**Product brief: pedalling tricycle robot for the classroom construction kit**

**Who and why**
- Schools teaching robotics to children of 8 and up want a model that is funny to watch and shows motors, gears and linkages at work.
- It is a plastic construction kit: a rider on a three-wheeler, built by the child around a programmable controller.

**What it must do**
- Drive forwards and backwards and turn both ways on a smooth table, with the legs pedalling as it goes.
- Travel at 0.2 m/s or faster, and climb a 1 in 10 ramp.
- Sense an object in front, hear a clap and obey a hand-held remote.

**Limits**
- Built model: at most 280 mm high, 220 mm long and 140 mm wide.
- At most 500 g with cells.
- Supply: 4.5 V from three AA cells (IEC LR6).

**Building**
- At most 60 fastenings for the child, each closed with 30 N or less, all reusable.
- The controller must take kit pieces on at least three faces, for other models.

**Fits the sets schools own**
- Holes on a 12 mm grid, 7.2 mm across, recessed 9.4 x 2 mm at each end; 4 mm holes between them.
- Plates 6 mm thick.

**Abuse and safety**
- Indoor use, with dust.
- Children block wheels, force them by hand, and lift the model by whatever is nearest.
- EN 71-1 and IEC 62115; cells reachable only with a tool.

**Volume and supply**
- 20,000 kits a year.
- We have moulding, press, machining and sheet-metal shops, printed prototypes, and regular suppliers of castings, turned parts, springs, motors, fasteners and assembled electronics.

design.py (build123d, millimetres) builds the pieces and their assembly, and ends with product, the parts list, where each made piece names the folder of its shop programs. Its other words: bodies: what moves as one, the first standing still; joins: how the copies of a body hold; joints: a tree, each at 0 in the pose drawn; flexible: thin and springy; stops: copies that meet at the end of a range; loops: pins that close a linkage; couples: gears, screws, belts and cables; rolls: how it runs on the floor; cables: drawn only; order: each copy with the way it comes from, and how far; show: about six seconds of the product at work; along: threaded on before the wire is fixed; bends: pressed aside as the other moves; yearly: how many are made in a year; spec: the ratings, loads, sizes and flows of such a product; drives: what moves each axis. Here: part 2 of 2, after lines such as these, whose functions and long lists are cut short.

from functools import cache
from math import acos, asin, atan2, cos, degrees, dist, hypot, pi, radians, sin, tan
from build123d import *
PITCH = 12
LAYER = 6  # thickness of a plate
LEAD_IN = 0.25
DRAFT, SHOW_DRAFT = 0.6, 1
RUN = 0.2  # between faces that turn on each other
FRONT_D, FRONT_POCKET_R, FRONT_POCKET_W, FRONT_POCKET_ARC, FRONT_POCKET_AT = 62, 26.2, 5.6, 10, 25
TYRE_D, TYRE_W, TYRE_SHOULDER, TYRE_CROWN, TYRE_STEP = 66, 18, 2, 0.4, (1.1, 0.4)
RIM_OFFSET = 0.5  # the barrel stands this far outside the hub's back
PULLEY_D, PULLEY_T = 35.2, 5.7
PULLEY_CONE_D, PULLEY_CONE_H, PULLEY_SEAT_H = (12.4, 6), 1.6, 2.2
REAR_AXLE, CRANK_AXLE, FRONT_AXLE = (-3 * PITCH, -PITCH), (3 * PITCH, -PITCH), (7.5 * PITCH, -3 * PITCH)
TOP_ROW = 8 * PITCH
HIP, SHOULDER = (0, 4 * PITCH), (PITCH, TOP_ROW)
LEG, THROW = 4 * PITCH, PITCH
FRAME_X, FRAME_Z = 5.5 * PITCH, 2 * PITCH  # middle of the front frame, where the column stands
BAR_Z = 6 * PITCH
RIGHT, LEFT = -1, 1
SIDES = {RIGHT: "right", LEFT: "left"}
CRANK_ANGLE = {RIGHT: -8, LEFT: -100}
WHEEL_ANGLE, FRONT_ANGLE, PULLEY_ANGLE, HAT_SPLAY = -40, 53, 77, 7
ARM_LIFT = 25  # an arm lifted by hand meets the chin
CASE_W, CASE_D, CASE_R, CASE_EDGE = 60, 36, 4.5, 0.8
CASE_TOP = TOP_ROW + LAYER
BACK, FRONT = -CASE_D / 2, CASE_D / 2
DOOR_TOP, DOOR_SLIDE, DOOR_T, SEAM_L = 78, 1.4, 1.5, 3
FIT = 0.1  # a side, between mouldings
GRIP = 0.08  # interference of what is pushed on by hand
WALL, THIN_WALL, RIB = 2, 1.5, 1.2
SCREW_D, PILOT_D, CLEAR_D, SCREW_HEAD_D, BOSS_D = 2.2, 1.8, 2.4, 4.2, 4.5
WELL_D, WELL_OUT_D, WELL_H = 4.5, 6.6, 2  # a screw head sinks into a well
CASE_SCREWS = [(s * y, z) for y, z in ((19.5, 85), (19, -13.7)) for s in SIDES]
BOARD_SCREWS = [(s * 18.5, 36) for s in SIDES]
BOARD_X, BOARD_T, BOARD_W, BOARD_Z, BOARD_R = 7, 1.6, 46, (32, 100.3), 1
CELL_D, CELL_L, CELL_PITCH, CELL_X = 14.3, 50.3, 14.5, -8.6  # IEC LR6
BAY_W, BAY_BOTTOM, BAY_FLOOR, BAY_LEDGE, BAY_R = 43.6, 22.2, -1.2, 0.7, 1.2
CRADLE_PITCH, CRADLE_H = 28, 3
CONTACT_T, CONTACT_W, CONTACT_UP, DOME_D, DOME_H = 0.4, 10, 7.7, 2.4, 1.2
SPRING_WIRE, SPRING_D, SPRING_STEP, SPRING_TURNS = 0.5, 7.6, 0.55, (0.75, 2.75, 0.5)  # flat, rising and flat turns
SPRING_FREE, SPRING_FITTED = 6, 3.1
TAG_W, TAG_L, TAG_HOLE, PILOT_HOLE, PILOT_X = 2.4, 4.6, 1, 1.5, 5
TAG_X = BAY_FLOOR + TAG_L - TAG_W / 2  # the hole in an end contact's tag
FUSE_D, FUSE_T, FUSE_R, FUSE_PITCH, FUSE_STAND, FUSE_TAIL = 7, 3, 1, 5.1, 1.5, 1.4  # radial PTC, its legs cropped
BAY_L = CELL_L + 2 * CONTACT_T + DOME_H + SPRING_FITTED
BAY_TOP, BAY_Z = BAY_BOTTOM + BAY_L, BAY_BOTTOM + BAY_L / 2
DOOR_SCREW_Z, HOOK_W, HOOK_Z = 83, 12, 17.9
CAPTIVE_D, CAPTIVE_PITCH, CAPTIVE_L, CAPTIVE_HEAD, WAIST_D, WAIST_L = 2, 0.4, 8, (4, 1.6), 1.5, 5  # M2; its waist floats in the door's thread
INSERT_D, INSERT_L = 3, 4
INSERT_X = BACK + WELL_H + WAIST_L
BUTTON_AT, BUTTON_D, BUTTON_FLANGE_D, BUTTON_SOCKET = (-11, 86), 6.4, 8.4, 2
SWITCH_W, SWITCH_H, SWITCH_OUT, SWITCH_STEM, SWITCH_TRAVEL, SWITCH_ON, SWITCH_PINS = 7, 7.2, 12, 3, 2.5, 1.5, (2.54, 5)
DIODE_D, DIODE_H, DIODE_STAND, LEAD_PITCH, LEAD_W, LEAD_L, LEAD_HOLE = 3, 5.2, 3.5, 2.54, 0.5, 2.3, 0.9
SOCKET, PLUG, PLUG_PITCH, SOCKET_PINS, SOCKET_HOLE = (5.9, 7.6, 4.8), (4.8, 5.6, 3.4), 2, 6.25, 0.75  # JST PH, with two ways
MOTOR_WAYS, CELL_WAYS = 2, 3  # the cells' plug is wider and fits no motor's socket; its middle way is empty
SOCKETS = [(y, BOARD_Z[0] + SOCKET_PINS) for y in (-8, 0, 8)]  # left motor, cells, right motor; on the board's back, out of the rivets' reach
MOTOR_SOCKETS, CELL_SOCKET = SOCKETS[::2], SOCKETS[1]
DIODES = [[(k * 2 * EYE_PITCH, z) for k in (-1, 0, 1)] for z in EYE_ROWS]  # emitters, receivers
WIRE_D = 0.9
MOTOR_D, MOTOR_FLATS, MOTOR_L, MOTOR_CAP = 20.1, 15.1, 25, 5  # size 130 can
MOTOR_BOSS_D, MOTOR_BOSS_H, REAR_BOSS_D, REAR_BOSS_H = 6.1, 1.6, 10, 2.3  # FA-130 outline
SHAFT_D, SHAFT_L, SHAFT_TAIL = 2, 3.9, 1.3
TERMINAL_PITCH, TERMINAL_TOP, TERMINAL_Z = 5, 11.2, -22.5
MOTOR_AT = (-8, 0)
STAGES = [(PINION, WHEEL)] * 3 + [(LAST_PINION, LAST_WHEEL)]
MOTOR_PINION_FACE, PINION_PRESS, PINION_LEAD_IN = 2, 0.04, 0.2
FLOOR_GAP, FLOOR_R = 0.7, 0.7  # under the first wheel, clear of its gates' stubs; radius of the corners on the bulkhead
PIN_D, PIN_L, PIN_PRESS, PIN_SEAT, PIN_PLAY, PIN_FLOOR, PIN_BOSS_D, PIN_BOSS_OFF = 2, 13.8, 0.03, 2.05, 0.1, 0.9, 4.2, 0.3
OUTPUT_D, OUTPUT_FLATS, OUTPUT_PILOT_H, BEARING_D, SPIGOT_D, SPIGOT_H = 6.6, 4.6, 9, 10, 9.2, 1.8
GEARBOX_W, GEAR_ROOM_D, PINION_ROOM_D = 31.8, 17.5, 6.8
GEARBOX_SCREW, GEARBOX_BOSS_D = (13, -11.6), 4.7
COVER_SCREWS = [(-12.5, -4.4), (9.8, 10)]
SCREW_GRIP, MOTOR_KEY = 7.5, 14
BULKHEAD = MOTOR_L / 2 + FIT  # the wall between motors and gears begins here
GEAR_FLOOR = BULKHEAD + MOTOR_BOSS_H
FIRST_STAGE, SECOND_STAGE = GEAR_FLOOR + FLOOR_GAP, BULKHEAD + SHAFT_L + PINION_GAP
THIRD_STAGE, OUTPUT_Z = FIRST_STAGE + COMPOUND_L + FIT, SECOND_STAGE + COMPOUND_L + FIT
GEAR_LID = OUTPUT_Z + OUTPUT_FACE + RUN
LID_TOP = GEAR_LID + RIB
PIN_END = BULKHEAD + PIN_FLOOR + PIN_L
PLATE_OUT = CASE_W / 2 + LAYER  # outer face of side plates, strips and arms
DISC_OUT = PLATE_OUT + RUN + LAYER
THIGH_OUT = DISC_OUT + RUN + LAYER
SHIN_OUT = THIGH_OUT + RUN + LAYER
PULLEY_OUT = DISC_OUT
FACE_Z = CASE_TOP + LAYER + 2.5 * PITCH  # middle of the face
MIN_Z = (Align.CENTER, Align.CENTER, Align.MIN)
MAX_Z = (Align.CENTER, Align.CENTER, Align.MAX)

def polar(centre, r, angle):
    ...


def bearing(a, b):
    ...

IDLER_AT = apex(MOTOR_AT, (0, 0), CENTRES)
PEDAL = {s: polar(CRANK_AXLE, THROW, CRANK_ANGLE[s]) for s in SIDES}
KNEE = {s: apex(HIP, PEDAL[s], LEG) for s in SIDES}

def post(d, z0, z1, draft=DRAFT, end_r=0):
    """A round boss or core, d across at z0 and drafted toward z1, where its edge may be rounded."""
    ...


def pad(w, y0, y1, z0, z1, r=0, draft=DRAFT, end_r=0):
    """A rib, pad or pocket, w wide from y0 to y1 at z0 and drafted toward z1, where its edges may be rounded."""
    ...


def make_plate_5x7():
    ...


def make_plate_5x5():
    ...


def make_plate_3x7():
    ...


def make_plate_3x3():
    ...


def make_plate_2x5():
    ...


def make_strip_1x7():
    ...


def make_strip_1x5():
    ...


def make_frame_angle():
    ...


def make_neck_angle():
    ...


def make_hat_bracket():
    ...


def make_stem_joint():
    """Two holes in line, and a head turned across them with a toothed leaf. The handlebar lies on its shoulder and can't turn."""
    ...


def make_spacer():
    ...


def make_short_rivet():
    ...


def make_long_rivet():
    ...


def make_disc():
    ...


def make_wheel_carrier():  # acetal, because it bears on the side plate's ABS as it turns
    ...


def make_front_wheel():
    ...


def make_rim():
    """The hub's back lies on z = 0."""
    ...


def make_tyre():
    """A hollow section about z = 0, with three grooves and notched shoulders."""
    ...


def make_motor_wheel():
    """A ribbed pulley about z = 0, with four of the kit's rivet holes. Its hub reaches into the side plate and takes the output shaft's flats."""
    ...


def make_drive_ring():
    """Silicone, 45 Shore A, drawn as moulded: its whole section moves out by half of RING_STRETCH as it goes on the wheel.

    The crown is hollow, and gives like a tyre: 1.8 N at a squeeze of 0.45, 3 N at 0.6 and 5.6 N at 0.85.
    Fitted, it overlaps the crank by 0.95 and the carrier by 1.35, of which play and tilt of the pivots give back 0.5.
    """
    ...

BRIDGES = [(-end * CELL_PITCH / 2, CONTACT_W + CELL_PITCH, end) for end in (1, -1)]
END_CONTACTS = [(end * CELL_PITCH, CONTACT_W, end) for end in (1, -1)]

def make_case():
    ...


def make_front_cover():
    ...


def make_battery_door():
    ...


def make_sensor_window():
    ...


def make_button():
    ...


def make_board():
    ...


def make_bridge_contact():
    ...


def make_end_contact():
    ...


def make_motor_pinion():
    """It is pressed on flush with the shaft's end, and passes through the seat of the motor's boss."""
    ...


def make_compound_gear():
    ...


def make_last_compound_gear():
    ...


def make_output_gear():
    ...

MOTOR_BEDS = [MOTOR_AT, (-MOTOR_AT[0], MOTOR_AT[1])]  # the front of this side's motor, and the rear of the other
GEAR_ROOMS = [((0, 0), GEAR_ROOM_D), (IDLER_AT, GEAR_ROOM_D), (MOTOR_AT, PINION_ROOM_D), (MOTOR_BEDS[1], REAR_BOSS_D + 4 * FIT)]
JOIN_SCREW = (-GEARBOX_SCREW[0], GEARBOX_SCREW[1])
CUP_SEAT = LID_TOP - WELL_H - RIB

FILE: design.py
def make_gearbox_half():
    """Two of these close over both motors; each has the pocket for one gear train.

    The pins are pressed home in their seats, and end in blind holes of the gear cover and the output gear.
    """
    bed_d = MOTOR_D + 2 * FIT + 2 * BULKHEAD * tan(radians(DRAFT))
    shell_d = bed_d + 2 * THIN_WALL
    with BuildPart() as part:
        with Locations(*MOTOR_BEDS):
            add(post(shell_d, BULKHEAD, 0))
        with Locations(GEARBOX_SCREW, JOIN_SCREW):
            add(post(GEARBOX_BOSS_D, BULKHEAD, 0, SHOW_DRAFT))
        with Locations(*MOTOR_BEDS):
            add(post(bed_d, 0, BULKHEAD, end_r=FLOOR_R), mode=Mode.SUBTRACT)
        with Locations((MOTOR_D / 2 + 3.5, 0)):  # way out for the terminals
            add(pad(MOTOR_D, MOTOR_AT[1], MOTOR_D, 0, BULKHEAD), mode=Mode.SUBTRACT)
        key = -2 * MOTOR_AT[0] - MOTOR_FLATS  # a rib between the motors' flats keeps them from turning
        add(pad(key, MOTOR_AT[1] - MOTOR_KEY / 2, MOTOR_AT[1] + MOTOR_KEY / 2, BULKHEAD, BULKHEAD - CRADLE_H, draft=0))
        with BuildSketch(Plane.XY.offset(BULKHEAD)):
            with Locations(*MOTOR_BEDS):
                Circle(shell_d / 2)
            for at, d in GEAR_ROOMS:
                with Locations(at):
                    Circle(d / 2 + RIB)
            with Locations(*COVER_SCREWS):
                Circle(BOSS_D / 2)
            with Locations(GEARBOX_SCREW, JOIN_SCREW):
                Circle(GEARBOX_BOSS_D / 2)
        extrude(amount=GEAR_FLOOR - BULKHEAD)
        add(pad(GEARBOX_W, -MOTOR_D, 2 * MOTOR_D, GEAR_FLOOR, 0), mode=Mode.INTERSECT)
        for at, d in GEAR_ROOMS:
            with Locations(at):
                add(post(d + 2 * RIB, GEAR_FLOOR, GEAR_LID, SHOW_DRAFT))
        with Locations(*COVER_SCREWS):
            add(post(BOSS_D, GEAR_FLOOR, CUP_SEAT, SHOW_DRAFT))
        for at, d in GEAR_ROOMS:
            with Locations(at):
                add(post(d + 2 * FIT, GEAR_LID, GEAR_FLOOR, end_r=FLOOR_R), mode=Mode.SUBTRACT)
        clear_of_idler = polar((0, 0), PIN_BOSS_OFF, bearing(IDLER_AT, (0, 0)))
        for at, boss, stage in ((IDLER_AT, IDLER_AT, FIRST_STAGE), ((0, 0), clear_of_idler, SECOND_STAGE)):
            with Locations(boss):
                add(post(PIN_BOSS_D, GEAR_FLOOR, stage - FIT))
            with Locations(at):
                add(post(PIN_D - PIN_PRESS, BULKHEAD + PIN_FLOOR, GEAR_LID, 0), mode=Mode.SUBTRACT)
        for at, d in zip(MOTOR_BEDS, (MOTOR_BOSS_D + FIT, REAR_BOSS_D + 2 * FIT)):
            with Locations(at):
                add(post(d, BULKHEAD, GEAR_FLOOR + FLOOR_R, 0), mode=Mode.SUBTRACT)
        with Locations(*COVER_SCREWS):
            add([post(WELL_OUT_D + 2 * FIT, CUP_SEAT, GEAR_LID, 0), post(PILOT_D, CUP_SEAT, CUP_SEAT - SCREW_GRIP)], mode=Mode.SUBTRACT)
        with Locations(GEARBOX_SCREW):
            add(post(PILOT_D, 0, SCREW_GRIP), mode=Mode.SUBTRACT)
        with Locations(JOIN_SCREW):
            add([post(CLEAR_D + 2 * FIT, 0, BULKHEAD), post(WELL_D + 2 * RUN, GEAR_FLOOR, BULKHEAD)], mode=Mode.SUBTRACT)
    return part.part


def make_gear_cover():
    """The output bearing ends in a spigot, which centres the side plate by its middle hole."""
    with BuildPart() as part:
        with BuildSketch(Plane.XY.offset(GEAR_LID)):
            for at, d in GEAR_ROOMS:
                with Locations(at):
                    Circle(d / 2 + RIB)
            for x, y in COVER_SCREWS:
                SlotCenterPoint((x / 2, y / 2), (x, y), WELL_OUT_D)
        extrude(amount=LID_TOP - GEAR_LID)
        add(post(BEARING_D, LID_TOP, CASE_W / 2 - FIT))
        add(post(SPIGOT_D, CASE_W / 2 - FIT, CASE_W / 2 + SPIGOT_H))
        chamfer(part.edges().group_by(Axis.Z)[-1], LEAD_IN)
        add(post(OUTPUT_D + RUN, GEAR_LID, CASE_W / 2 + SPIGOT_H), mode=Mode.SUBTRACT)
        with Locations(IDLER_AT):
            add(post(PIN_BOSS_D, LID_TOP, PIN_END + RUN + PIN_FLOOR))
            add(post(PIN_SEAT, GEAR_LID, PIN_END + RUN, 0), mode=Mode.SUBTRACT)
        with Locations(*COVER_SCREWS):
            add(post(WELL_OUT_D, GEAR_LID, CUP_SEAT, 0))
            add(post(WELL_D, LID_TOP, LID_TOP - WELL_H, 0), mode=Mode.SUBTRACT)
            add(post(CLEAR_D, LID_TOP, CUP_SEAT, 0), mode=Mode.SUBTRACT)
    return part.part


# Bought pieces

def make_motor():
    """The can's front lies on z = 0 and its flats face along x; the terminals stand up from the end cap."""
    with BuildPart() as part:
        for shrink, z, length in ((0, 0, MOTOR_L - MOTOR_CAP), (1, MOTOR_CAP - MOTOR_L, MOTOR_CAP)):
            with BuildSketch(Plane.XY.offset(z)):
                Circle((MOTOR_D - shrink) / 2)
                Rectangle(MOTOR_FLATS - shrink, MOTOR_D + 1, mode=Mode.INTERSECT)
            extrude(amount=-length)
        fillet(part.faces().sort_by(Axis.Z)[-1].edges(), 0.9)
        Cylinder(MOTOR_BOSS_D / 2, MOTOR_BOSS_H, align=MIN_Z)
        with Locations((0, 0, -MOTOR_L)):
            Cylinder(REAR_BOSS_D / 2, REAR_BOSS_H, align=MAX_Z)
        Hole(SHAFT_D / 2 + 0.02)
        with Locations((0, TERMINAL_TOP, TERMINAL_Z)), GridLocations(TERMINAL_PITCH, 0, 2, 1):
            Box(0.4, 3, 2, align=(Align.CENTER, Align.MAX, Align.CENTER))
    return part.part


def make_motor_shaft():
    with BuildPart() as part:
        add(post(SHAFT_D, -MOTOR_L - REAR_BOSS_H - SHAFT_TAIL, SHAFT_L, 0))
        chamfer(part.edges().filter_by(GeomType.CIRCLE).sort_by(Axis.Z)[-1], 0.2)
    return part.part


def make_capacitor():
    """An axial ceramic capacitor that lies between a motor's terminals."""
    with BuildPart() as part:
        Cylinder(0.7, 3, rotation=(0, 90, 0))
        Cylinder(LEAD_W / 2, TERMINAL_PITCH - 0.4, rotation=(0, 90, 0))
    return part.part


def make_pin():
    with BuildPart() as part:
        Cylinder(PIN_D / 2, PIN_L, align=MIN_Z)
        chamfer(part.edges().filter_by(GeomType.CIRCLE), 0.2)
    return part.part


def make_screw(length):
    with BuildPart() as part:
        with BuildSketch(Plane.XZ):
            Polygon((0, -length), (0.2, -length), (SCREW_D / 2, 1.8 - length), (SCREW_D / 2, 0), (SCREW_HEAD_D / 2, 0),
                    (SCREW_HEAD_D / 2, 1.1), (1.4, 1.8), (0, 1.8), align=None)
        revolve(axis=Axis.Z)
        with Locations((0, 0, 1.8)), PolarLocations(0, 2, angular_range=180):
            Box(2, 0.5, 1, align=MAX_Z, mode=Mode.SUBTRACT)
    return part.part


def make_door_screw():
    head_d, head_h = CAPTIVE_HEAD
    with BuildPart() as part:
        with BuildSketch(Plane.XZ):
            Polygon((0, -CAPTIVE_L), (WAIST_D / 2, -CAPTIVE_L), (CAPTIVE_D / 2, LEAD_IN - CAPTIVE_L), (CAPTIVE_D / 2, -WAIST_L), (WAIST_D / 2, -WAIST_L),
                    (WAIST_D / 2, 0), (head_d / 2, 0), (head_d / 2, 0.7), (1.2, head_h), (0, head_h), align=None)
        revolve(axis=Axis.Z)
        with Locations((0, 0, head_h)), PolarLocations(0, 2, angular_range=180):
            Box(2, 0.5, 1, align=MAX_Z, mode=Mode.SUBTRACT)
    return part.part


def make_insert():
    with BuildPart() as part:
        Cylinder(INSERT_D / 2, INSERT_L, align=MAX_Z)
        Hole(CAPTIVE_D / 2)
    return part.part


def make_cell_spring():
    """A conical spring whose coils nest, drawn 0.2 into its cell.

    At 1.9 N/mm it gives 3 N on the shortest LR6 (49.2), 5.5 N on the longest (50.5), and 7.7 N (1100 MPa) with the cell on the slot's lips.
    """
    first, rising, _ = SPRING_TURNS
    rise = SPRING_FITTED + RUN - SPRING_WIRE
    turns = [k / 8 for k in range(round(8 * sum(SPRING_TURNS)) + 1)]
    with BuildPart() as part:
        with BuildLine() as coil:
            Spline(*[(*polar((0, 0), (SPRING_D - SPRING_WIRE) / 2 - SPRING_STEP * n, 360 * n),
                      SPRING_WIRE / 2 + rise * min(max((n - first) / rising, 0), 1)) for n in turns])
        with BuildSketch(Plane(coil.line @ 0, z_dir=coil.line % 0)):
            Circle(SPRING_WIRE / 2)
        sweep(is_frenet=True)
    return part.part


def make_cell():
    with BuildPart() as part:
        Cylinder(CELL_D / 2, CELL_L - 1.2, align=MIN_Z)
        chamfer(part.edges().filter_by(GeomType.CIRCLE), 0.4)
        Cylinder(2.55, CELL_L, align=MIN_Z)
    return part.part


def make_fuse():
    """A resettable fuse whose first leg stands in a tag at z = 0. It lies ahead of all that a pin can reach through the rivet holes."""
    middle = FUSE_STAND + FUSE_D / 2
    with BuildPart() as part:
        with Locations((0, -FUSE_PITCH / 2, middle)):
            Cylinder(FUSE_D / 2, FUSE_T, rotation=(0, 90, 0))
        fillet(part.edges().filter_by(GeomType.CIRCLE), FUSE_R)
        with Locations((0, 0), (0, -FUSE_PITCH)):
            add(post(LEAD_W, -FUSE_TAIL, middle, 0))
    return part.part


def make_diode():
    """A 3 mm infrared emitter or receiver, standing on its leads over a board at z = 0."""
    with BuildPart() as part:
        add(post(DIODE_D, DIODE_STAND, DIODE_STAND + DIODE_H - DIODE_D / 2, 0))
        with Locations((0, 0, DIODE_STAND + DIODE_H - DIODE_D / 2)):
            Sphere(DIODE_D / 2)
        add(post(DIODE_D + 0.8, DIODE_STAND, DIODE_STAND + 1, 0))
        with Locations((0, 0, -LEAD_L)), GridLocations(LEAD_PITCH, 0, 2, 1):
            Box(LEAD_W, LEAD_W, LEAD_L + DIODE_STAND, align=MIN_Z)
    return part.part


def make_switch():
    with BuildPart() as part:
        Box(SWITCH_W, SWITCH_W, SWITCH_H, align=MIN_Z)
        chamfer(part.faces().sort_by(Axis.Z)[-1].edges(), 0.3)
        with Locations((0, 0, SWITCH_H)):
            Box(SWITCH_STEM + 0.2, SWITCH_STEM + 0.2, 3, mode=Mode.SUBTRACT)
        with Locations((0, 0, SWITCH_H - 0.7)):  # room for the stem's foot
            Box(SWITCH_STEM + 1.2, SWITCH_STEM + 1.2, SWITCH_TRAVEL + 1.1, align=MAX_Z, mode=Mode.SUBTRACT)
        with GridLocations(*SWITCH_PINS, 3, 2):
            Box(0.6, 0.3, LEAD_L, align=MAX_Z)
    return part.part


def make_switch_stem():
    foot = SWITCH_H - 1.75
    with BuildPart() as part:
        with Locations((0, 0, foot)):
            Box(SWITCH_STEM + 1, SWITCH_STEM + 1, 1, align=MIN_Z)
            Box(SWITCH_STEM, SWITCH_STEM, SWITCH_OUT - foot, align=MIN_Z)
        chamfer(part.faces().sort_by(Axis.Z)[-1].edges(), 0.3)
    return part.part


def make_socket(ways=MOTOR_WAYS):
    """Its pins go down through a board at z = 0, and its keyed mouth faces -y."""
    wider = (ways - 2) * PLUG_PITCH
    with BuildPart() as part:
        with Locations((0, -SOCKET_PINS, SOCKET[2] / 2)):
            Box(SOCKET[0] + wider, *SOCKET[1:], align=(Align.CENTER, Align.MIN, Align.CENTER))
            Box(PLUG[0] + wider, *PLUG[1:], align=(Align.CENTER, Align.MIN, Align.CENTER), mode=Mode.SUBTRACT)
            Box(1.2 + wider, PLUG[1], SOCKET[2], align=(Align.CENTER, Align.MIN, Align.MIN), mode=Mode.SUBTRACT)
        with GridLocations(PLUG_PITCH, 0, ways, 1):
            Box(LEAD_W, LEAD_W, LEAD_L, align=MAX_Z)
    return part.part


def make_plug(ways=MOTOR_WAYS):
    wider = (ways - 2) * PLUG_PITCH
    with BuildPart() as part:
        with Locations((0, -SOCKET_PINS, SOCKET[2] / 2)):
            Box(PLUG[0] + wider + GRIP, *PLUG[1:], align=(Align.CENTER, Align.MIN, Align.CENTER))
            Box(1 + wider, PLUG[1], SOCKET[2] / 2 - RUN, align=(Align.CENTER, Align.MIN, Align.MIN))
            Box(SOCKET[0] + wider - FIT, 1.3, SOCKET[2] - 2 * RUN, align=(Align.CENTER, Align.MAX, Align.CENTER))
    return part.part


def make_cell_socket():
    return make_socket(CELL_WAYS)


def make_cell_plug():
    return make_plug(CELL_WAYS)


# Places. The chassis leans back until all three wheels stand on the floor.

LEAN = -bearing(REAR_AXLE, FRONT_AXLE) - degrees(asin((TYRE_D - FRONT_D) / 2 / dist(REAR_AXLE, FRONT_AXLE)))
TILT = Rot(0, -LEAN, 0)
CHASSIS = Pos(0, 0, TYRE_D / 2 - (TILT * Pos(REAR_AXLE[0], 0, REAR_AXLE[1])).position.Z) * TILT
TORSO = CHASSIS * Location(Plane.YZ)


def point(x, y, z):
    return list((CHASSIS * Pos(x, y, z)).position)


def way(x, y, z):
    return list((TILT * Pos(x, y, z)).position)


def side(s, at, out, turn=0):
    """Facing out on side s, at (x, z) and out from the middle, with its x turned up from forward."""
    return CHASSIS * Pos(at[0], s * out, at[1]) * Rot(-90 * s, 0, 0) * Rot(0, 0, -s * turn)


def front(x, y, z, turn=0):
    return TORSO * Pos(y, z, x) * Rot(0, 0, turn)


def back(x, y, z):
    return front(x, y, z) * Rot(0, 180, 0)


def upward(x, y, z):
    return CHASSIS * Pos(x, y, z)


def drive(s, at=(0, 0), out=0, turn=0):
    """In one half of the gearbox; the left half is the right one turned about the torso's length."""
    return CHASSIS * Rot(0, 0, 90 + 90 * s) * Location(Plane.XZ) * Pos(*at, out) * Rot(0, 0, turn)


def link(s, a, b, out):
    """A 2 x 5 plate whose upper or front row of holes runs from a to b."""
    turn = bearing(a, b)
    return side(s, polar(((a[0] + b[0]) / 2, (a[1] + b[1]) / 2), PITCH / 2, turn - 90), out - LAYER / 2, turn)


def in_bay(y, end):
    return CHASSIS * Pos(CELL_X, y, BAY_Z + end * BAY_L / 2) * Rot(90 + 90 * end, 0, 0)


# The gear train from the motor to the output: each gear's axis, and the angle at which its teeth mesh
TRAIN = [MOTOR_AT, IDLER_AT, (0, 0), IDLER_AT, (0, 0)]
PHASES = [PULLEY_ANGLE]
for k in (3, 2, 1, 0):
    line, (pinion_teeth, wheel_teeth) = bearing(TRAIN[k + 1], TRAIN[k]), [gear[1] for gear in STAGES[k]]
    PHASES.insert(0, (line + 180 + (180 - wheel_teeth * (PHASES[0] - line)) / pinion_teeth) % 360)
SPRINGS = [(0, 1), (CELL_PITCH, -1), (-CELL_PITCH, -1)]  # the cells' minus ends
FUSE_X = TAG_X + (TAG_HOLE - LEAD_W - FIT) / 2  # the fuse's leg lies at the front of the minus tag's hole, with a gap for the solder

FACE_X, HAT_X, HAT_Z = FRONT + LAYER, FRONT + 3 * LAYER, FACE_Z + 2 * PITCH
NECK_TOP = CASE_TOP + LAYER
NUMBER = {RIGHT: 1, LEFT: 2}
SIDE_PLATE = {RIGHT: "Yellow side plate-1", LEFT: "Black side plate-1"}

# Every rivet: the step at which it goes in, its kind, its place, and the pieces it passes from head to tip
RIVETS = [
    ("seat", "Blue", front(FACE_X, -PITCH, FRAME_Z), ["Seat plate-1", "Front cover-1"]),
    ("angle", "Blue", front(FACE_X + LAYER, PITCH, FRAME_Z + PITCH), ["Frame angle-1", "Seat plate-1"]),
    ("angle", "Long", front(FACE_X + LAYER, PITCH, FRAME_Z), ["Frame angle-1", "Seat plate-1", "Front cover-1"]),
    *[(step, colour, side(LEFT, (FRAME_X + i * PITCH, FRAME_Z + j * PITCH), LAYER, slot), [f"{first}-1", f"{last}-1"])
      for step, colour, i, j, slot, first, last in [
          ("frame", "Green", -2, 0, 65, "Frame angle", "Front frame"), ("frame", "Green", -1, 1, 10, "Frame angle", "Front frame"),
          ("fork", "Green", 1, -1, 120, "Fork", "Front frame"), ("fork", "Blue", 3, 1, -10, "Fork", "Front frame"),
          ("column", "Yellow", 0, -1, 65, "Column", "Front frame"),
          ("stem", "Yellow", 0, 2, 20, "Column", "Stem joint"), ("stem", "Yellow", 0, 3, 10, "Column", "Stem joint")]],
    ("front wheel", "Blue", side(LEFT, FRONT_AXLE, LAYER, 65), ["Fork-1", "Front wheel-1"]),
    ("handlebar", "Red", front(FRAME_X + LAYER, 0, BAR_Z), ["Stem joint-1", "Handlebar-1"]),
    *[("neck", "Blue", upward(0, s * PITCH, NECK_TOP), ["Neck plate-1", "Case-1"]) for s in SIDES],
    *[("neck angle", "Blue", upward(x, 0, NECK_TOP + LAYER), ["Neck angle-1", "Neck plate-1"]) for x in (0, -PITCH)],
    *[("face", "Yellow", front(FACE_X, 0, z), ["Face-1", "Neck angle-1"]) for z in (FACE_Z, FACE_Z - PITCH)],
]
for s, n in NUMBER.items():
    name = SIDES[s]
    RIVETS += [
        *[(f"{name} plate", "Black", side(s, (x, FRAME_Z), PLATE_OUT), [SIDE_PLATE[s], "Case-1"]) for x in (-PITCH, PITCH)],
        (f"{name} carrier", "White", side(s, REAR_AXLE, DISC_OUT), [f"Wheel carrier-{n}", SIDE_PLATE[s]]),
        (f"{name} crank", "White", side(s, CRANK_AXLE, DISC_OUT, -70), [f"Crank-{n}", SIDE_PLATE[s]]),
        *[(f"{name} wheel", "Green", side(s, polar(REAR_AXLE, r, WHEEL_ANGLE), DISC_OUT + LAYER), [f"Rim-{n}", f"Wheel carrier-{n}"]) for r in (-PITCH, PITCH)],
        *[(f"{name} strip", "Red", side(s, (0, z), PLATE_OUT), [f"Shoulder strip-{n}", "Case-1"]) for z in (TOP_ROW, TOP_ROW - PITCH)],
        (f"{name} arm", "White", side(s, SHOULDER, PLATE_OUT), [f"Arm-{n}", "Case-1"]),
        (f"{name} hip", "Long", side(s, HIP, THIGH_OUT), [f"Thigh-{n}", f"Hip spacer-{n}", f"Shoulder strip-{n}"]),
        (f"{name} knee", "Blue", side(s, KNEE[s], SHIN_OUT), [f"Shin-{n}", f"Thigh-{n}"]),
        (f"{name} pedal", "Long", side(s, PEDAL[s], SHIN_OUT), [f"Shin-{n}", f"Pedal spacer-{n}", f"Crank-{n}"]),
        (f"{name} eye", "Black", front(FACE_X + LAYER, s * 2 * PITCH, FACE_Z + PITCH), [f"Eye-{n}", "Face-1"]),
        ("hat", "Long", front(HAT_X, s * 3 * PITCH, HAT_Z), ["Hat-1", f"Hat bracket-{n}", "Face-1"]),
    ]
RIVET_NAMES = [f"{kind} rivet-{sum(r[1] == kind for r in RIVETS[:k + 1])}" for k, (_, kind, _, _) in enumerate(RIVETS)]


def rivet_places(kind):
    return [place for _, k, place, _ in RIVETS if k == kind]


if __name__ == "__main__":
    plate_5x7, plate_3x7, plate_2x5, strip_1x7, strip_1x5 = make_plate_5x7(), make_plate_3x7(), make_plate_2x5(), make_strip_1x7(), make_strip_1x5()
    spacer, crank, hat_bracket, short_rivet, long_rivet = make_spacer(), make_disc(), make_hat_bracket(), make_short_rivet(), make_long_rivet()
    carrier, rim, tyre, motor_wheel, drive_ring = make_wheel_carrier(), make_rim(), make_tyre(), make_motor_wheel(), make_drive_ring()
    half, gear_cover = make_gearbox_half(), make_gear_cover()
    pinion, compound, last_compound, output = make_motor_pinion(), make_compound_gear(), make_last_compound_gear(), make_output_gear()
    motor, shaft, capacitor, pin, cell, diode = make_motor(), make_motor_shaft(), make_capacitor(), make_pin(), make_cell(), make_diode()
    bridge, end_contact, spring, socket, plug = make_bridge_contact(), make_end_contact(), make_cell_spring(), make_socket(), make_plug()
    short_screw, middle_screw, long_screw = make_screw(6.5), make_screw(9.5), make_screw(19)
    mid, board_top = LAYER / 2, BOARD_X + BOARD_T
    assembly = Compound(children=[
        TORSO * make_case(),  # Case-1
        TORSO * make_front_cover(),  # Front cover-1
        TORSO * make_battery_door(),  # Battery door-1
        TORSO * make_sensor_window(),  # Sensor window-1
        *[back(BOARD_X - WALL, *at) * middle_screw for at in CASE_SCREWS],  # Case screw
        back(BACK + WELL_H, 0, DOOR_SCREW_Z) * make_door_screw(),  # Door screw-1
        front(INSERT_X + INSERT_L, 0, DOOR_SCREW_Z) * make_insert(),  # Door insert-1
        *[in_bay(y, end) * bridge for y, _, end in BRIDGES],  # Bridge contact
        *[in_bay(y, end) * end_contact for y, _, end in END_CONTACTS],  # End contact
        *[in_bay(y, end) * Pos(0, 0, CONTACT_T) * spring for y, end in SPRINGS],  # Cell spring
        *[in_bay(y, end) * Pos(0, 0, CONTACT_T + SPRING_FITTED) * cell for y, end in SPRINGS],  # Cell
        upward(FUSE_X, END_CONTACTS[1][0], BAY_BOTTOM + CONTACT_T) * make_fuse(),  # Cell fuse-1
        front(BOARD_X, 0, 0) * make_board(),  # Board-1
        *[front(board_top, *at) * short_screw for at in BOARD_SCREWS],  # Board screw
        *[front(board_top, *at) * diode for at in DIODES[0]],  # Infrared emitter
        *[front(board_top, *at) * diode for at in DIODES[1]],  # Infrared receiver
        *[back(BOARD_X, *at) * socket for at in MOTOR_SOCKETS],  # Socket
        *[back(BOARD_X, *at) * plug for at in MOTOR_SOCKETS],  # Plug
        back(BOARD_X, *CELL_SOCKET) * make_cell_socket(),  # Cell socket-1
        back(BOARD_X, *CELL_SOCKET) * make_cell_plug(),  # Cell plug-1
        back(BOARD_X, *BUTTON_AT) * make_switch(),  # Power switch-1
        back(BOARD_X, *BUTTON_AT) * make_switch_stem(),  # Switch stem-1
        front(0, *BUTTON_AT) * make_button(),  # Button-1
        *[drive(s) * half for s in SIDES],  # Gearbox half
        *[drive(s) * gear_cover for s in SIDES],  # Gear cover
        *[drive(s, JOIN_SCREW, BULKHEAD) * long_screw for s in SIDES],  # Gearbox screw
        *[drive(s, at, LID_TOP - WELL_H) * short_screw for s in SIDES for at in COVER_SCREWS],  # Gear cover screw
        *[drive(s, MOTOR_AT, BULKHEAD) * motor for s in SIDES],  # Motor
        *[drive(s, MOTOR_AT, BULKHEAD) * shaft for s in SIDES],  # Motor shaft
        *[drive(s, MOTOR_AT, BULKHEAD) * Pos(0, TERMINAL_TOP - 0.7, TERMINAL_Z) * capacitor for s in SIDES],  # Motor capacitor
        *[drive(s, at, BULKHEAD + PIN_FLOOR) * pin for s in SIDES for at in (IDLER_AT, (0, 0))],  # Gear pin
        *[drive(s, MOTOR_AT, BULKHEAD + SHAFT_L - MOTOR_PINION_FACE, PHASES[0]) * pinion for s in SIDES],  # Motor pinion
        *[drive(s, TRAIN[k], out, PHASES[k]) * compound for s in SIDES for k, out in ((1, FIRST_STAGE), (2, SECOND_STAGE))],  # Compound gear
        *[drive(s, TRAIN[3], THIRD_STAGE, PHASES[3]) * last_compound for s in SIDES],  # Last compound gear
        *[drive(s, out=OUTPUT_Z, turn=PULLEY_ANGLE) * output for s in SIDES],  # Output gear
        *[drive(s, out=PULLEY_OUT - PULLEY_T / 2, turn=PULLEY_ANGLE) * motor_wheel for s in SIDES],  # Motor wheel
        *[drive(s, out=PULLEY_OUT - PULLEY_T / 2) * drive_ring for s in SIDES],  # Drive ring
        *[drive(s, out=PULLEY_OUT - PULLEY_SEAT_H) * middle_screw for s in SIDES],  # Wheel screw
        side(RIGHT, (0, 0), PLATE_OUT - mid) * plate_5x7,  # Yellow side plate-1
        side(LEFT, (0, 0), PLATE_OUT - mid) * plate_5x7,  # Black side plate-1
        *[side(s, REAR_AXLE, DISC_OUT - mid, WHEEL_ANGLE) * carrier for s in SIDES],  # Wheel carrier
        *[side(s, REAR_AXLE, DISC_OUT, WHEEL_ANGLE) * rim for s in SIDES],  # Rim
        *[side(s, REAR_AXLE, DISC_OUT + RIM_OFFSET + TYRE_W / 2) * tyre for s in SIDES],  # Tyre
        *[side(s, CRANK_AXLE, DISC_OUT - mid, CRANK_ANGLE[s]) * crank for s in SIDES],  # Crank
        *[side(s, PEDAL[s], THIGH_OUT - mid) * spacer for s in SIDES],  # Pedal spacer
        *[side(s, HIP, DISC_OUT - mid) * spacer for s in SIDES],  # Hip spacer
        *[link(s, HIP, KNEE[s], THIGH_OUT) * plate_2x5 for s in SIDES],  # Thigh
        *[link(s, KNEE[s], PEDAL[s], SHIN_OUT) * plate_2x5 for s in SIDES],  # Shin
        *[side(s, (0, TOP_ROW - 2 * PITCH), PLATE_OUT - mid, 90) * strip_1x5 for s in SIDES],  # Shoulder strip
        *[link(s, SHOULDER, polar(SHOULDER, LEG, 0), PLATE_OUT) * plate_2x5 for s in SIDES],  # Arm
        front(FRONT + mid, 0, PITCH) * make_plate_5x5(),  # Seat plate-1
        front(FACE_X, 0, FRAME_Z + PITCH / 2) * make_frame_angle(),  # Frame angle-1
        side(LEFT, (FRAME_X, FRAME_Z), -mid) * plate_3x7,  # Front frame-1
        side(LEFT, (FRONT_AXLE[0], 0), mid, 90) * plate_3x7,  # Fork-1
        side(RIGHT, FRONT_AXLE, mid + RUN, FRONT_ANGLE) * make_front_wheel(),  # Front wheel-1
        side(LEFT, (FRAME_X, FRAME_Z), mid, 90) * strip_1x7,  # Column-1
        side(RIGHT, (FRAME_X, BAR_Z), 0) * make_stem_joint(),  # Stem joint-1
        back(FRAME_X - mid, 0, BAR_Z) * strip_1x7,  # Handlebar-1
        upward(0, 0, CASE_TOP + mid) * make_plate_3x3(),  # Neck plate-1
        upward(FRONT, 0, NECK_TOP) * Rot(0, 0, 180) * make_neck_angle(),  # Neck angle-1
        back(FRONT + mid, 0, FACE_Z) * plate_5x7,  # Face-1
        *[front(FACE_X + mid, s * 2 * PITCH, FACE_Z + PITCH) * spacer for s in SIDES],  # Eye
        *[upward(FACE_X, s * 3 * PITCH, HAT_Z) * Rot(s * HAT_SPLAY, 0, 0) * Pos(0, 0, -PITCH) * hat_bracket for s in SIDES],  # Hat bracket
        front(HAT_X - mid, 0, HAT_Z + PITCH) * plate_3x7,  # Hat-1
        *[place * short_rivet for place in rivet_places("Blue")],  # Blue rivet
        *[place * short_rivet for place in rivet_places("Green")],  # Green rivet
        *[place * short_rivet for place in rivet_places("Yellow")],  # Yellow rivet
        *[place * short_rivet for place in rivet_places("Red")],  # Red rivet
        *[place * short_rivet for place in rivet_places("White")],  # White rivet
        *[place * short_rivet for place in rivet_places("Black")],  # Black rivet
        *[place * long_rivet for place in rivet_places("Long")],  # Long rivet
    ])

# The product

YELLOW, BLUE, RED, GREEN = "#fbb93a plastic", "#0866bd plastic", "#f5401f plastic", "#a6cc4e plastic"
BLACK, WHITE, GREY, CLEAR = "#17181c plastic", "#f1f0ea plastic", "#b2b4b0 plastic", "#d4aa2c translucent plastic"
ACETAL = "acetal (POM)"
MOTOR = "small brushed DC motor 130, 4.5 V, 13000 rpm, side terminals, short knurled shaft"
SWITCH = "self-locking power switch for a board, 30 V 0.1 A"


def made(folder, finish, material="ABS", **more):
    return {"folder": folder, "material": material, "finish": finish, **more}


def bought(name, material, finish, grams):
    return {"bought": name, "material": material, "finish": finish, "grams": grams}


def copies(name, *numbers):
    return [f"{name}-{n}" for n in numbers]


def rivets_of(step):
    return [name for name, r in zip(RIVET_NAMES, RIVETS) if r[0] == step]


def put(names, direction, travel=30):
    return {"put": names if isinstance(names, list) else [names], "from": way(*direction), "travel": travel}


def hinge(name, at, on="frame", **more):
    return {"name": name, "type": "hinge", "on": on, "moves": name, "at": list(at.position), "axis": [0, 1, 0], **more}


def wire(finish, *stations):
    return {"d": WIRE_D, "finish": finish, "through": [["frame", point(*at), way(*heading)] for at, heading in stations]}


FORWARD, BACKWARD, UP, DOWN = (1, 0, 0), (-1, 0, 0), (0, 0, 1), (0, 0, -1)
bodies = {"frame": ["Case-1"], "front wheel": ["Front wheel-1", *rivets_of("front wheel")], "button": ["Button-1", "Switch stem-1"]}
joints = [hinge("front wheel", side(RIGHT, FRONT_AXLE, 0)),
          {"name": "button", "type": "slide", "on": "frame", "moves": "button", "at": point(BOARD_X - SWITCH_OUT, *BUTTON_AT), "axis": way(*FORWARD), "range": [0, SWITCH_TRAVEL]}]
SPRING_SEATS = {"Cell spring-1": "Bridge contact-1", "Cell spring-2": "Bridge contact-2", "Cell spring-3": "End contact-2"}
PLUGGED = {"Plug-1": "Socket-1", "Cell plug-1": "Cell socket-1", "Plug-2": "Socket-2"}
joins = [["Button-1", "Switch stem-1", "press"], ["Power switch-1", "Board-1", "solder"], ["Door insert-1", "Case-1", "press"],
         ["Cell fuse-1", "End contact-2", "solder"],
         *[[spring, contact, "solder"] for spring, contact in SPRING_SEATS.items()],
         *[[c, "Board-1", "solder"] for name in ("Infrared emitter", "Infrared receiver") for c in copies(name, 1, 2, 3)],
         *[[socket, "Board-1", "solder"] for socket in PLUGGED.values()],
         *[[plug, socket, "press"] for plug, socket in PLUGGED.items()],  # a friction catch
         *[[name, r[3][-1], "snap"] for name, r in zip(RIVET_NAMES, RIVETS)]]
loops, couples, stops, drives, cables, motor_steps, gear_steps, side_steps = [], [], [], [], [], [], [], []
for s, n in NUMBER.items():
    name, out = SIDES[s], (0, s, 0)
    pins = copies("Gear pin", 2 * n - 1, 2 * n)
    gears = [f"Motor pinion-{n}", *copies("Compound gear", 2 * n - 1, 2 * n), f"Last compound gear-{n}", f"Output gear-{n}"]
    shafts = [f"{name} {stage}" for stage in ("rotor", "first gear", "second gear", "third gear", "motor wheel")]
    bodies |= {shaft: [gear] for shaft, gear in zip(shafts, gears)}
    bodies[shafts[0]] += [f"Motor shaft-{n}"]
    bodies[shafts[-1]] += [f"Motor wheel-{n}", f"Drive ring-{n}", f"Wheel screw-{n}"]
    # A pivot rivet is free in both of its pieces, and is listed with the one that its barbs catch in
    bodies |= {f"{name} wheel": [f"Wheel carrier-{n}", f"Rim-{n}", f"Tyre-{n}", *rivets_of(f"{name} wheel")],
               f"{name} crank": [f"Crank-{n}", f"Pedal spacer-{n}", *rivets_of(f"{name} pedal")],
               f"{name} thigh": [f"Thigh-{n}", *rivets_of(f"{name} knee")], f"{name} shin": [f"Shin-{n}"], f"{name} arm": [f"Arm-{n}"]}
    joints += [*[hinge(shaft, drive(s, at, OUTPUT_Z)) for shaft, at in zip(shafts, TRAIN)],
               hinge(f"{name} wheel", side(s, REAR_AXLE, PLATE_OUT)), hinge(f"{name} crank", side(s, CRANK_AXLE, PLATE_OUT)),
               hinge(f"{name} thigh", side(s, HIP, DISC_OUT)), hinge(f"{name} shin", side(s, KNEE[s], THIGH_OUT), f"{name} thigh"),
               hinge(f"{name} arm", side(s, SHOULDER, CASE_W / 2), range=[-ARM_LIFT, 0], holds_by="hand")]
    stops += [{"joint": f"{name} arm", "at": 0, "between": [f"Arm-{n}", "Handlebar-1"]}, {"joint": f"{name} arm", "at": -ARM_LIFT, "between": [f"Arm-{n}", "Face-1"]}]
    loops += [{"between": [f"{name} shin", f"{name} crank"], "at": list(side(s, PEDAL[s], THIGH_OUT).position), "axis": [0, 1, 0]}]
    # The motor drives the wheel; the couples are listed back from the wheel, which is the driven axis
    couples += [{"follows": shafts[-1], "drive": f"{name} wheel", "between": [f"Drive ring-{n}", f"Wheel carrier-{n}"], "friction": True},
                {"follows": f"{name} crank", "drive": shafts[-1], "between": [f"Crank-{n}", f"Drive ring-{n}"], "friction": True},
                *[{"follows": shafts[k], "drive": shafts[k + 1], "ratio": -STAGES[k][1][1] / STAGES[k][0][1], "between": gears[k:k + 2]} for k in (3, 2, 1, 0)]]
    joins += [[gears[0], f"Motor shaft-{n}", "press"], [f"Motor capacitor-{n}", f"Motor-{n}", "solder"], *[[pin, f"Gearbox half-{n}", "press"] for pin in pins],
              [f"Tyre-{n}", f"Rim-{n}", "press"], [f"Drive ring-{n}", f"Motor wheel-{n}", "press"]]  # both are stretched on
    # A motor gives 0.7 N mm at best efficiency and 1.5 N mm at the driver's current limit; geared 137 to 1, at 66 %, that is 63 and 136 N mm.
    # Drag at the motor wheel is 39 N mm: the carrier 22 (pinched with 5.6 N and cocked against the plate), crank and leg 9 (1.8 N),
    # output bearing and ring 8. That leaves 23 N mm rated at the road wheel. With 81 N mm there the ring slips on the carrier
    # (friction 0.95), at 123 N mm in the gears: it is the overload clutch, and the last teeth then bear about 30 MPa at their roots.
    drives += [{"joint": f"{name} wheel", "by": [f"Motor-{n}", f"Motor shaft-{n}"], "rated": 0.022, "peak": 0.08, "speed": 470, "brake": False}]
    # The pinion is pressed on the loose motor, whose shaft is backed up at its tail
    motor_steps += [{"group": f"{name} motor", "steps": [{"put": [f"Motor-{n}", f"Motor shaft-{n}"]}, put(gears[0], out), put(f"Motor capacitor-{n}", UP)]},
                    {"group": f"{name} half", "steps": [{"put": [f"Gearbox half-{n}"]}, put(pins, out)]}]
    gear_steps += [*[put(gear, out) for gear in gears[1:]], put(f"Gear cover-{n}", out), put(copies("Gear cover screw", 2 * n - 1, 2 * n), out)]
    side_steps += [put(SIDE_PLATE[s], out), put(rivets_of(f"{name} plate"), out),
                   {"group": f"{name} motor wheel", "steps": [{"put": [f"Motor wheel-{n}"]}, put(f"Drive ring-{n}", out)]},
                   put(f"@{name} motor wheel", out), put(f"Wheel screw-{n}", out),
                   put(f"Wheel carrier-{n}", out), put(rivets_of(f"{name} carrier"), out), put(f"Crank-{n}", out), put(rivets_of(f"{name} crank"), out),
                   {"group": f"{name} wheel", "steps": [{"put": [f"Rim-{n}"]}, put(f"Tyre-{n}", out)]},
                   put(f"@{name} wheel", out), put(rivets_of(f"{name} wheel"), out),
                   put(f"Shoulder strip-{n}", out), put(rivets_of(f"{name} strip"), out), put(f"Arm-{n}", out), put(rivets_of(f"{name} arm"), out),
                   put(f"Hip spacer-{n}", out), put(f"Thigh-{n}", out), put(rivets_of(f"{name} hip"), out),
                   put(f"Pedal spacer-{n}", out), put(f"Shin-{n}", out), put(rivets_of(f"{name} knee") + rivets_of(f"{name} pedal"), out)]

# Supply: three AA cells give 4.5 V, 0.65 A running and 1.4 A with both motors stalled, through a 1.1 A resettable fuse on the minus tag, the
#   three-way plug, a transistor against reversed cells and the main transistor that the power button works. The button cuts every load.
# Motor rail 4.5 V, limited to 0.68 A a motor:
#   DRV8847 bridge A to the left motor and bridge B to the right, each by a two-way plug and two leads.
# Logic rail 3 V, 60 mA, from an MCP1700: microcontroller, Bluetooth module, remote receiver, microphone, buzzer and
#   the three infrared pairs, all on the board. There is no brake or encoder.
PLUG_X, PLUG_END, LOOP_Z = BOARD_X - SOCKET[2] / 2, BOARD_Z[0] - 1.3, 23.5
LOOP_X, LANE_Y = 8, 13.5
for s, (socket_y, _) in zip(SIDES, (SOCKETS[2], SOCKETS[0])):
    for k, colour in zip(SIDES, ("red plastic", "black plastic")):
        x, y, z = -s * MOTOR_AT[0] + k * TERMINAL_PITCH / 2, s * (BULKHEAD + TERMINAL_Z), MOTOR_AT[1] + TERMINAL_TOP
        lane = socket_y + k * PLUG_PITCH / 2
        stations = [((x, y, z), UP)]
        if s == RIGHT:  # from the rear motor the leads pass under the battery bay
            stations += [((x + 4, (y + lane) / 2, z + 5 - k), FORWARD), ((PLUG_X - 4, lane, z + 5 - k), FORWARD)]
        cables.append(wire(colour, *stations, ((PLUG_X, lane, LOOP_Z), UP), ((PLUG_X, lane, PLUG_END), UP)))
for (y, _, end), colour in zip(END_CONTACTS, ("red plastic", "black plastic")):
    lane, tag = end * PLUG_PITCH, BAY_Z + end * (BAY_L / 2 - CONTACT_T)
    if end > 0:  # plus comes down behind the board, beside the sockets
        stations = [((TAG_X, y, tag), DOWN), ((PLUG_X, LANE_Y, BAY_Z), DOWN), ((PLUG_X, LANE_Y, PLUG_END), DOWN)]
    else:  # minus is soldered to the fuse's second leg
        stations = [((FUSE_X, y - FUSE_PITCH, tag), (1, 0, 0))]
    # Each passes in front of a motor's leads, with a bow of slack for its plug
    cables.append(wire(colour, *stations, ((LOOP_X, end * SOCKETS[2][0], LOOP_Z), (0, -end, 0)), ((PLUG_X, lane, PLUG_END), UP)))

TO_RIGHT, TO_LEFT = (0, RIGHT, 0), (0, LEFT, 0)
product = {
    "name": "Pedalling tricycle rider from a plate-and-rivet robot kit",
    "yearly": 20000,
    "pieces": {
        "Case": made("case", CLEAR, "PC"), "Front cover": made("front_cover", CLEAR, "PC"), "Battery door": made("battery_door", CLEAR, "PC"),
        "Sensor window": made("sensor_window", "#2b1a18 plastic"), "Button": made("button", WHITE),
        "Board": made("board", "#1c3a26 plastic", "FR4"),
        "Bridge contact": made("bridge_contact", "nickel", "steel DC01"), "End contact": made("end_contact", "nickel", "steel DC01"),
        "Cell spring": {**bought(f"conical battery spring for AA, nickel-plated wire {SPRING_WIRE}, {SPRING_FREE} long when free", "spring steel", "nickel", 0.1), "flexible": True},
        "Gearbox half": made("gearbox_half", YELLOW), "Gear cover": made("gear_cover", YELLOW, ACETAL),
        "Motor pinion": made("motor_pinion", WHITE, ACETAL), "Compound gear": made("compound_gear", WHITE, ACETAL),
        "Last compound gear": made("last_compound_gear", WHITE, ACETAL), "Output gear": made("output_gear", WHITE, ACETAL),
        "Motor wheel": made("motor_wheel", BLACK), "Wheel carrier": made("wheel_carrier", BLACK, ACETAL), "Crank": made("disc", BLACK),
        "Front wheel": made("front_wheel", BLACK), "Rim": made("rim", GREY), "Tyre": made("tyre", "black rubber", "TPE"),
        "Drive ring": made("drive_ring", "black rubber", "silicone"),
        "Yellow side plate": made("plate_5x7", YELLOW), "Black side plate": made("plate_5x7", BLACK), "Face": made("plate_5x7", YELLOW),
        "Seat plate": made("plate_5x5", BLACK), "Neck plate": made("plate_3x3", BLUE),
        "Front frame": made("plate_3x7", YELLOW), "Fork": made("plate_3x7", BLUE), "Hat": made("plate_3x7", BLUE),
        "Arm": made("plate_2x5", RED), "Thigh": made("plate_2x5", BLUE), "Shin": made("plate_2x5", YELLOW),
        "Column": made("strip_1x7", YELLOW), "Handlebar": made("strip_1x7", YELLOW), "Shoulder strip": made("strip_1x5", RED),
        "Frame angle": made("frame_angle", BLACK), "Neck angle": made("neck_angle", YELLOW), "Hat bracket": made("hat_bracket", BLACK),
        "Stem joint": made("stem_joint", YELLOW),
        **{name: made("spacer", WHITE) for name in ("Eye", "Hip spacer", "Pedal spacer")},
        **{f"{name} rivet": made("short_rivet", finish, ACETAL, flexible=True)
           for name, finish in {"Blue": BLUE, "Green": GREEN, "Yellow": YELLOW, "Red": RED, "White": WHITE, "Black": BLACK}.items()},
        "Long rivet": made("long_rivet", GREY, ACETAL, flexible=True),
        "Motor": bought(MOTOR, "steel", "zinc steel", 16.1), "Motor shaft": bought(MOTOR, "steel", "steel", 0.8),
        "Motor capacitor": bought("axial ceramic capacitor 100 nF 50 V", "ceramic", "#c98a3a plastic", 0.02),
        "Cell fuse": bought("resettable fuse, radial PTC, 1.1 A hold, 2.2 A trip, 6 V", "epoxy", "#d9b22a plastic", 0.2),
        "Power switch": bought(SWITCH, "pa66", "black plastic", 0.62), "Switch stem": bought(SWITCH, "pom", "white plastic", 0.08),
        "Infrared emitter": bought("infrared LED 3 mm, 940 nm, 20 mA", "epoxy", "clear", 0.1),
        "Infrared receiver": bought("infrared phototransistor 3 mm", "epoxy", "black plastic", 0.1),
        "Socket": bought("JST PH socket S2B-PH-K, 2 pins, 2 A", "pa66", "white plastic", 0.2),
        "Plug": bought("JST PH plug PHR-2 with crimp contacts, 2 A", "pa66", "white plastic", 0.1),
        "Cell socket": bought("JST PH socket S3B-PH-K, 3 pins, 2 A", "pa66", "white plastic", 0.26),
        "Cell plug": bought("JST PH plug PHR-3 with crimp contacts in its outer ways, 2 A", "pa66", "white plastic", 0.12),
        "Cell": {"bought": "CELL AA", "finish": "#c9b26a paint", "grams": 23}, "Gear pin": bought("needle roller DIN 5402, 2 x 13.8", "bearing steel 100Cr6", "steel", 0.34),
        "Case screw": {"bought": "TAPPING 2.2x9.5"}, "Wheel screw": {"bought": "TAPPING 2.2x9.5", "finish": "blackened steel"},
        "Gearbox screw": {"bought": "TAPPING 2.2x19"}, **{name: {"bought": "TAPPING 2.2x6.5"} for name in ("Board screw", "Gear cover screw")},
        "Door screw": {**bought("captive pan head screw M2 x 8, waisted shank, cross recess", "steel", "zinc steel", 0.24),
                       "threads": [{"male": True, "d": CAPTIVE_D, "pitch": CAPTIVE_PITCH, "from": [0, 0, -WAIST_L], "to": [0, 0, -CAPTIVE_L]}]},
        "Door insert": {"bought": "INSERT M2x4"},
    },
    "bodies": bodies, "joins": joins, "joints": joints, "stops": stops, "loops": loops, "couples": couples, "drives": drives, "cables": cables,
    "bends": [[f"Drive ring-{n}", f"{disc}-{n}"] for disc in ("Wheel carrier", "Crank") for n in NUMBER.values()],  # its hollow crown
    "rolls": {"along": [1, 0, 0], "wheels": [["right wheel", "Tyre-1"], ["left wheel", "Tyre-2"], ["front wheel", "Front wheel-1"]]},
    "order": [
        {"put": ["Case-1"]},
        put("Door insert-1", FORWARD, 40), put("End contact-1", BACKWARD),
        *[step for (spring, contact), (_, end) in zip(SPRING_SEATS.items(), SPRINGS)
          for step in ({"group": f"{contact} with spring", "steps": [{"put": [contact]}, put(spring, (0, 0, -end))]}, put(f"@{contact} with spring", BACKWARD))],
        {"put": ["Cell fuse-1"], "path": [way(0, 0, FUSE_TAIL + RUN), way(30, 0, 0)]},
        *motor_steps,
        {"group": "gearbox", "steps": [
            {"put": ["@right half"]}, put("@right motor", TO_LEFT, 40), put("@left motor", TO_LEFT, 40), put("@left half", TO_LEFT, 40),
            put("Gearbox screw-1", TO_RIGHT), put("Gearbox screw-2", TO_LEFT), *gear_steps]},
        put("@gearbox", FORWARD, 40),
        {"group": "board", "steps": [
            {"put": ["Board-1"]},
            put([c for name in ("Infrared emitter", "Infrared receiver") for c in copies(name, 1, 2, 3)], FORWARD), put(list(PLUGGED.values()), BACKWARD),
            put(["Power switch-1", "Switch stem-1"], BACKWARD), put("Button-1", BACKWARD)]},
        put("@board", FORWARD, 45), put(copies("Board screw", 1, 2), FORWARD),
        {"put": list(PLUGGED), "path": [way(0, 0, -PLUG[1] - 2 * RUN), way(20, 0, 0)]},
        put("Sensor window-1", FORWARD), put("Front cover-1", FORWARD), put(copies("Case screw", 1, 2, 3, 4), BACKWARD, 40),
        *[put(cell, BACKWARD) for cell in copies("Cell", 1, 2, 3)],
        {"put": ["Battery door-1"], "path": [way(0, 0, DOOR_SLIDE - FIT), way(-20, 0, 0)]}, put("Door screw-1", BACKWARD),
        put("Seat plate-1", FORWARD), put(rivets_of("seat"), FORWARD), put("Frame angle-1", FORWARD), put(rivets_of("angle"), FORWARD, 60),
        put("Front frame-1", FORWARD, 50), put(rivets_of("frame"), TO_LEFT, 50), put("Fork-1", TO_LEFT), put(rivets_of("fork"), TO_LEFT),
        put("Front wheel-1", TO_RIGHT), put(rivets_of("front wheel"), TO_LEFT), put("Column-1", TO_LEFT), put(rivets_of("column"), TO_LEFT),
        put("Stem joint-1", TO_RIGHT), put(rivets_of("stem"), TO_LEFT), put("Handlebar-1", UP, 50), put(rivets_of("handlebar"), FORWARD),
        *side_steps,
        put("Neck plate-1", UP), put(rivets_of("neck"), UP), put("Neck angle-1", UP), put(rivets_of("neck angle"), UP, 60),
        put("Face-1", FORWARD), put(rivets_of("face"), FORWARD),
        put(copies("Eye", 1, 2), FORWARD), put(rivets_of("right eye") + rivets_of("left eye"), FORWARD),
        put(copies("Hat bracket", 1, 2), FORWARD), put("Hat-1", FORWARD), put(rivets_of("hat"), FORWARD),
    ],
    "show": [
        {"move": {"button": SWITCH_TRAVEL}, "seconds": 0.3}, {"move": {"button": SWITCH_ON}, "seconds": 0.2},
        {"move": {"roll": 620}, "seconds": 2.5, "steady": True}, {"move": {"roll": 0}, "seconds": 2.5, "steady": True},
        {"move": {"button": SWITCH_TRAVEL}, "seconds": 0.3}, {"move": {"button": 0}, "seconds": 0.2},
    ],
    "spec": {"grams": 440, "volts": 4.5},
}
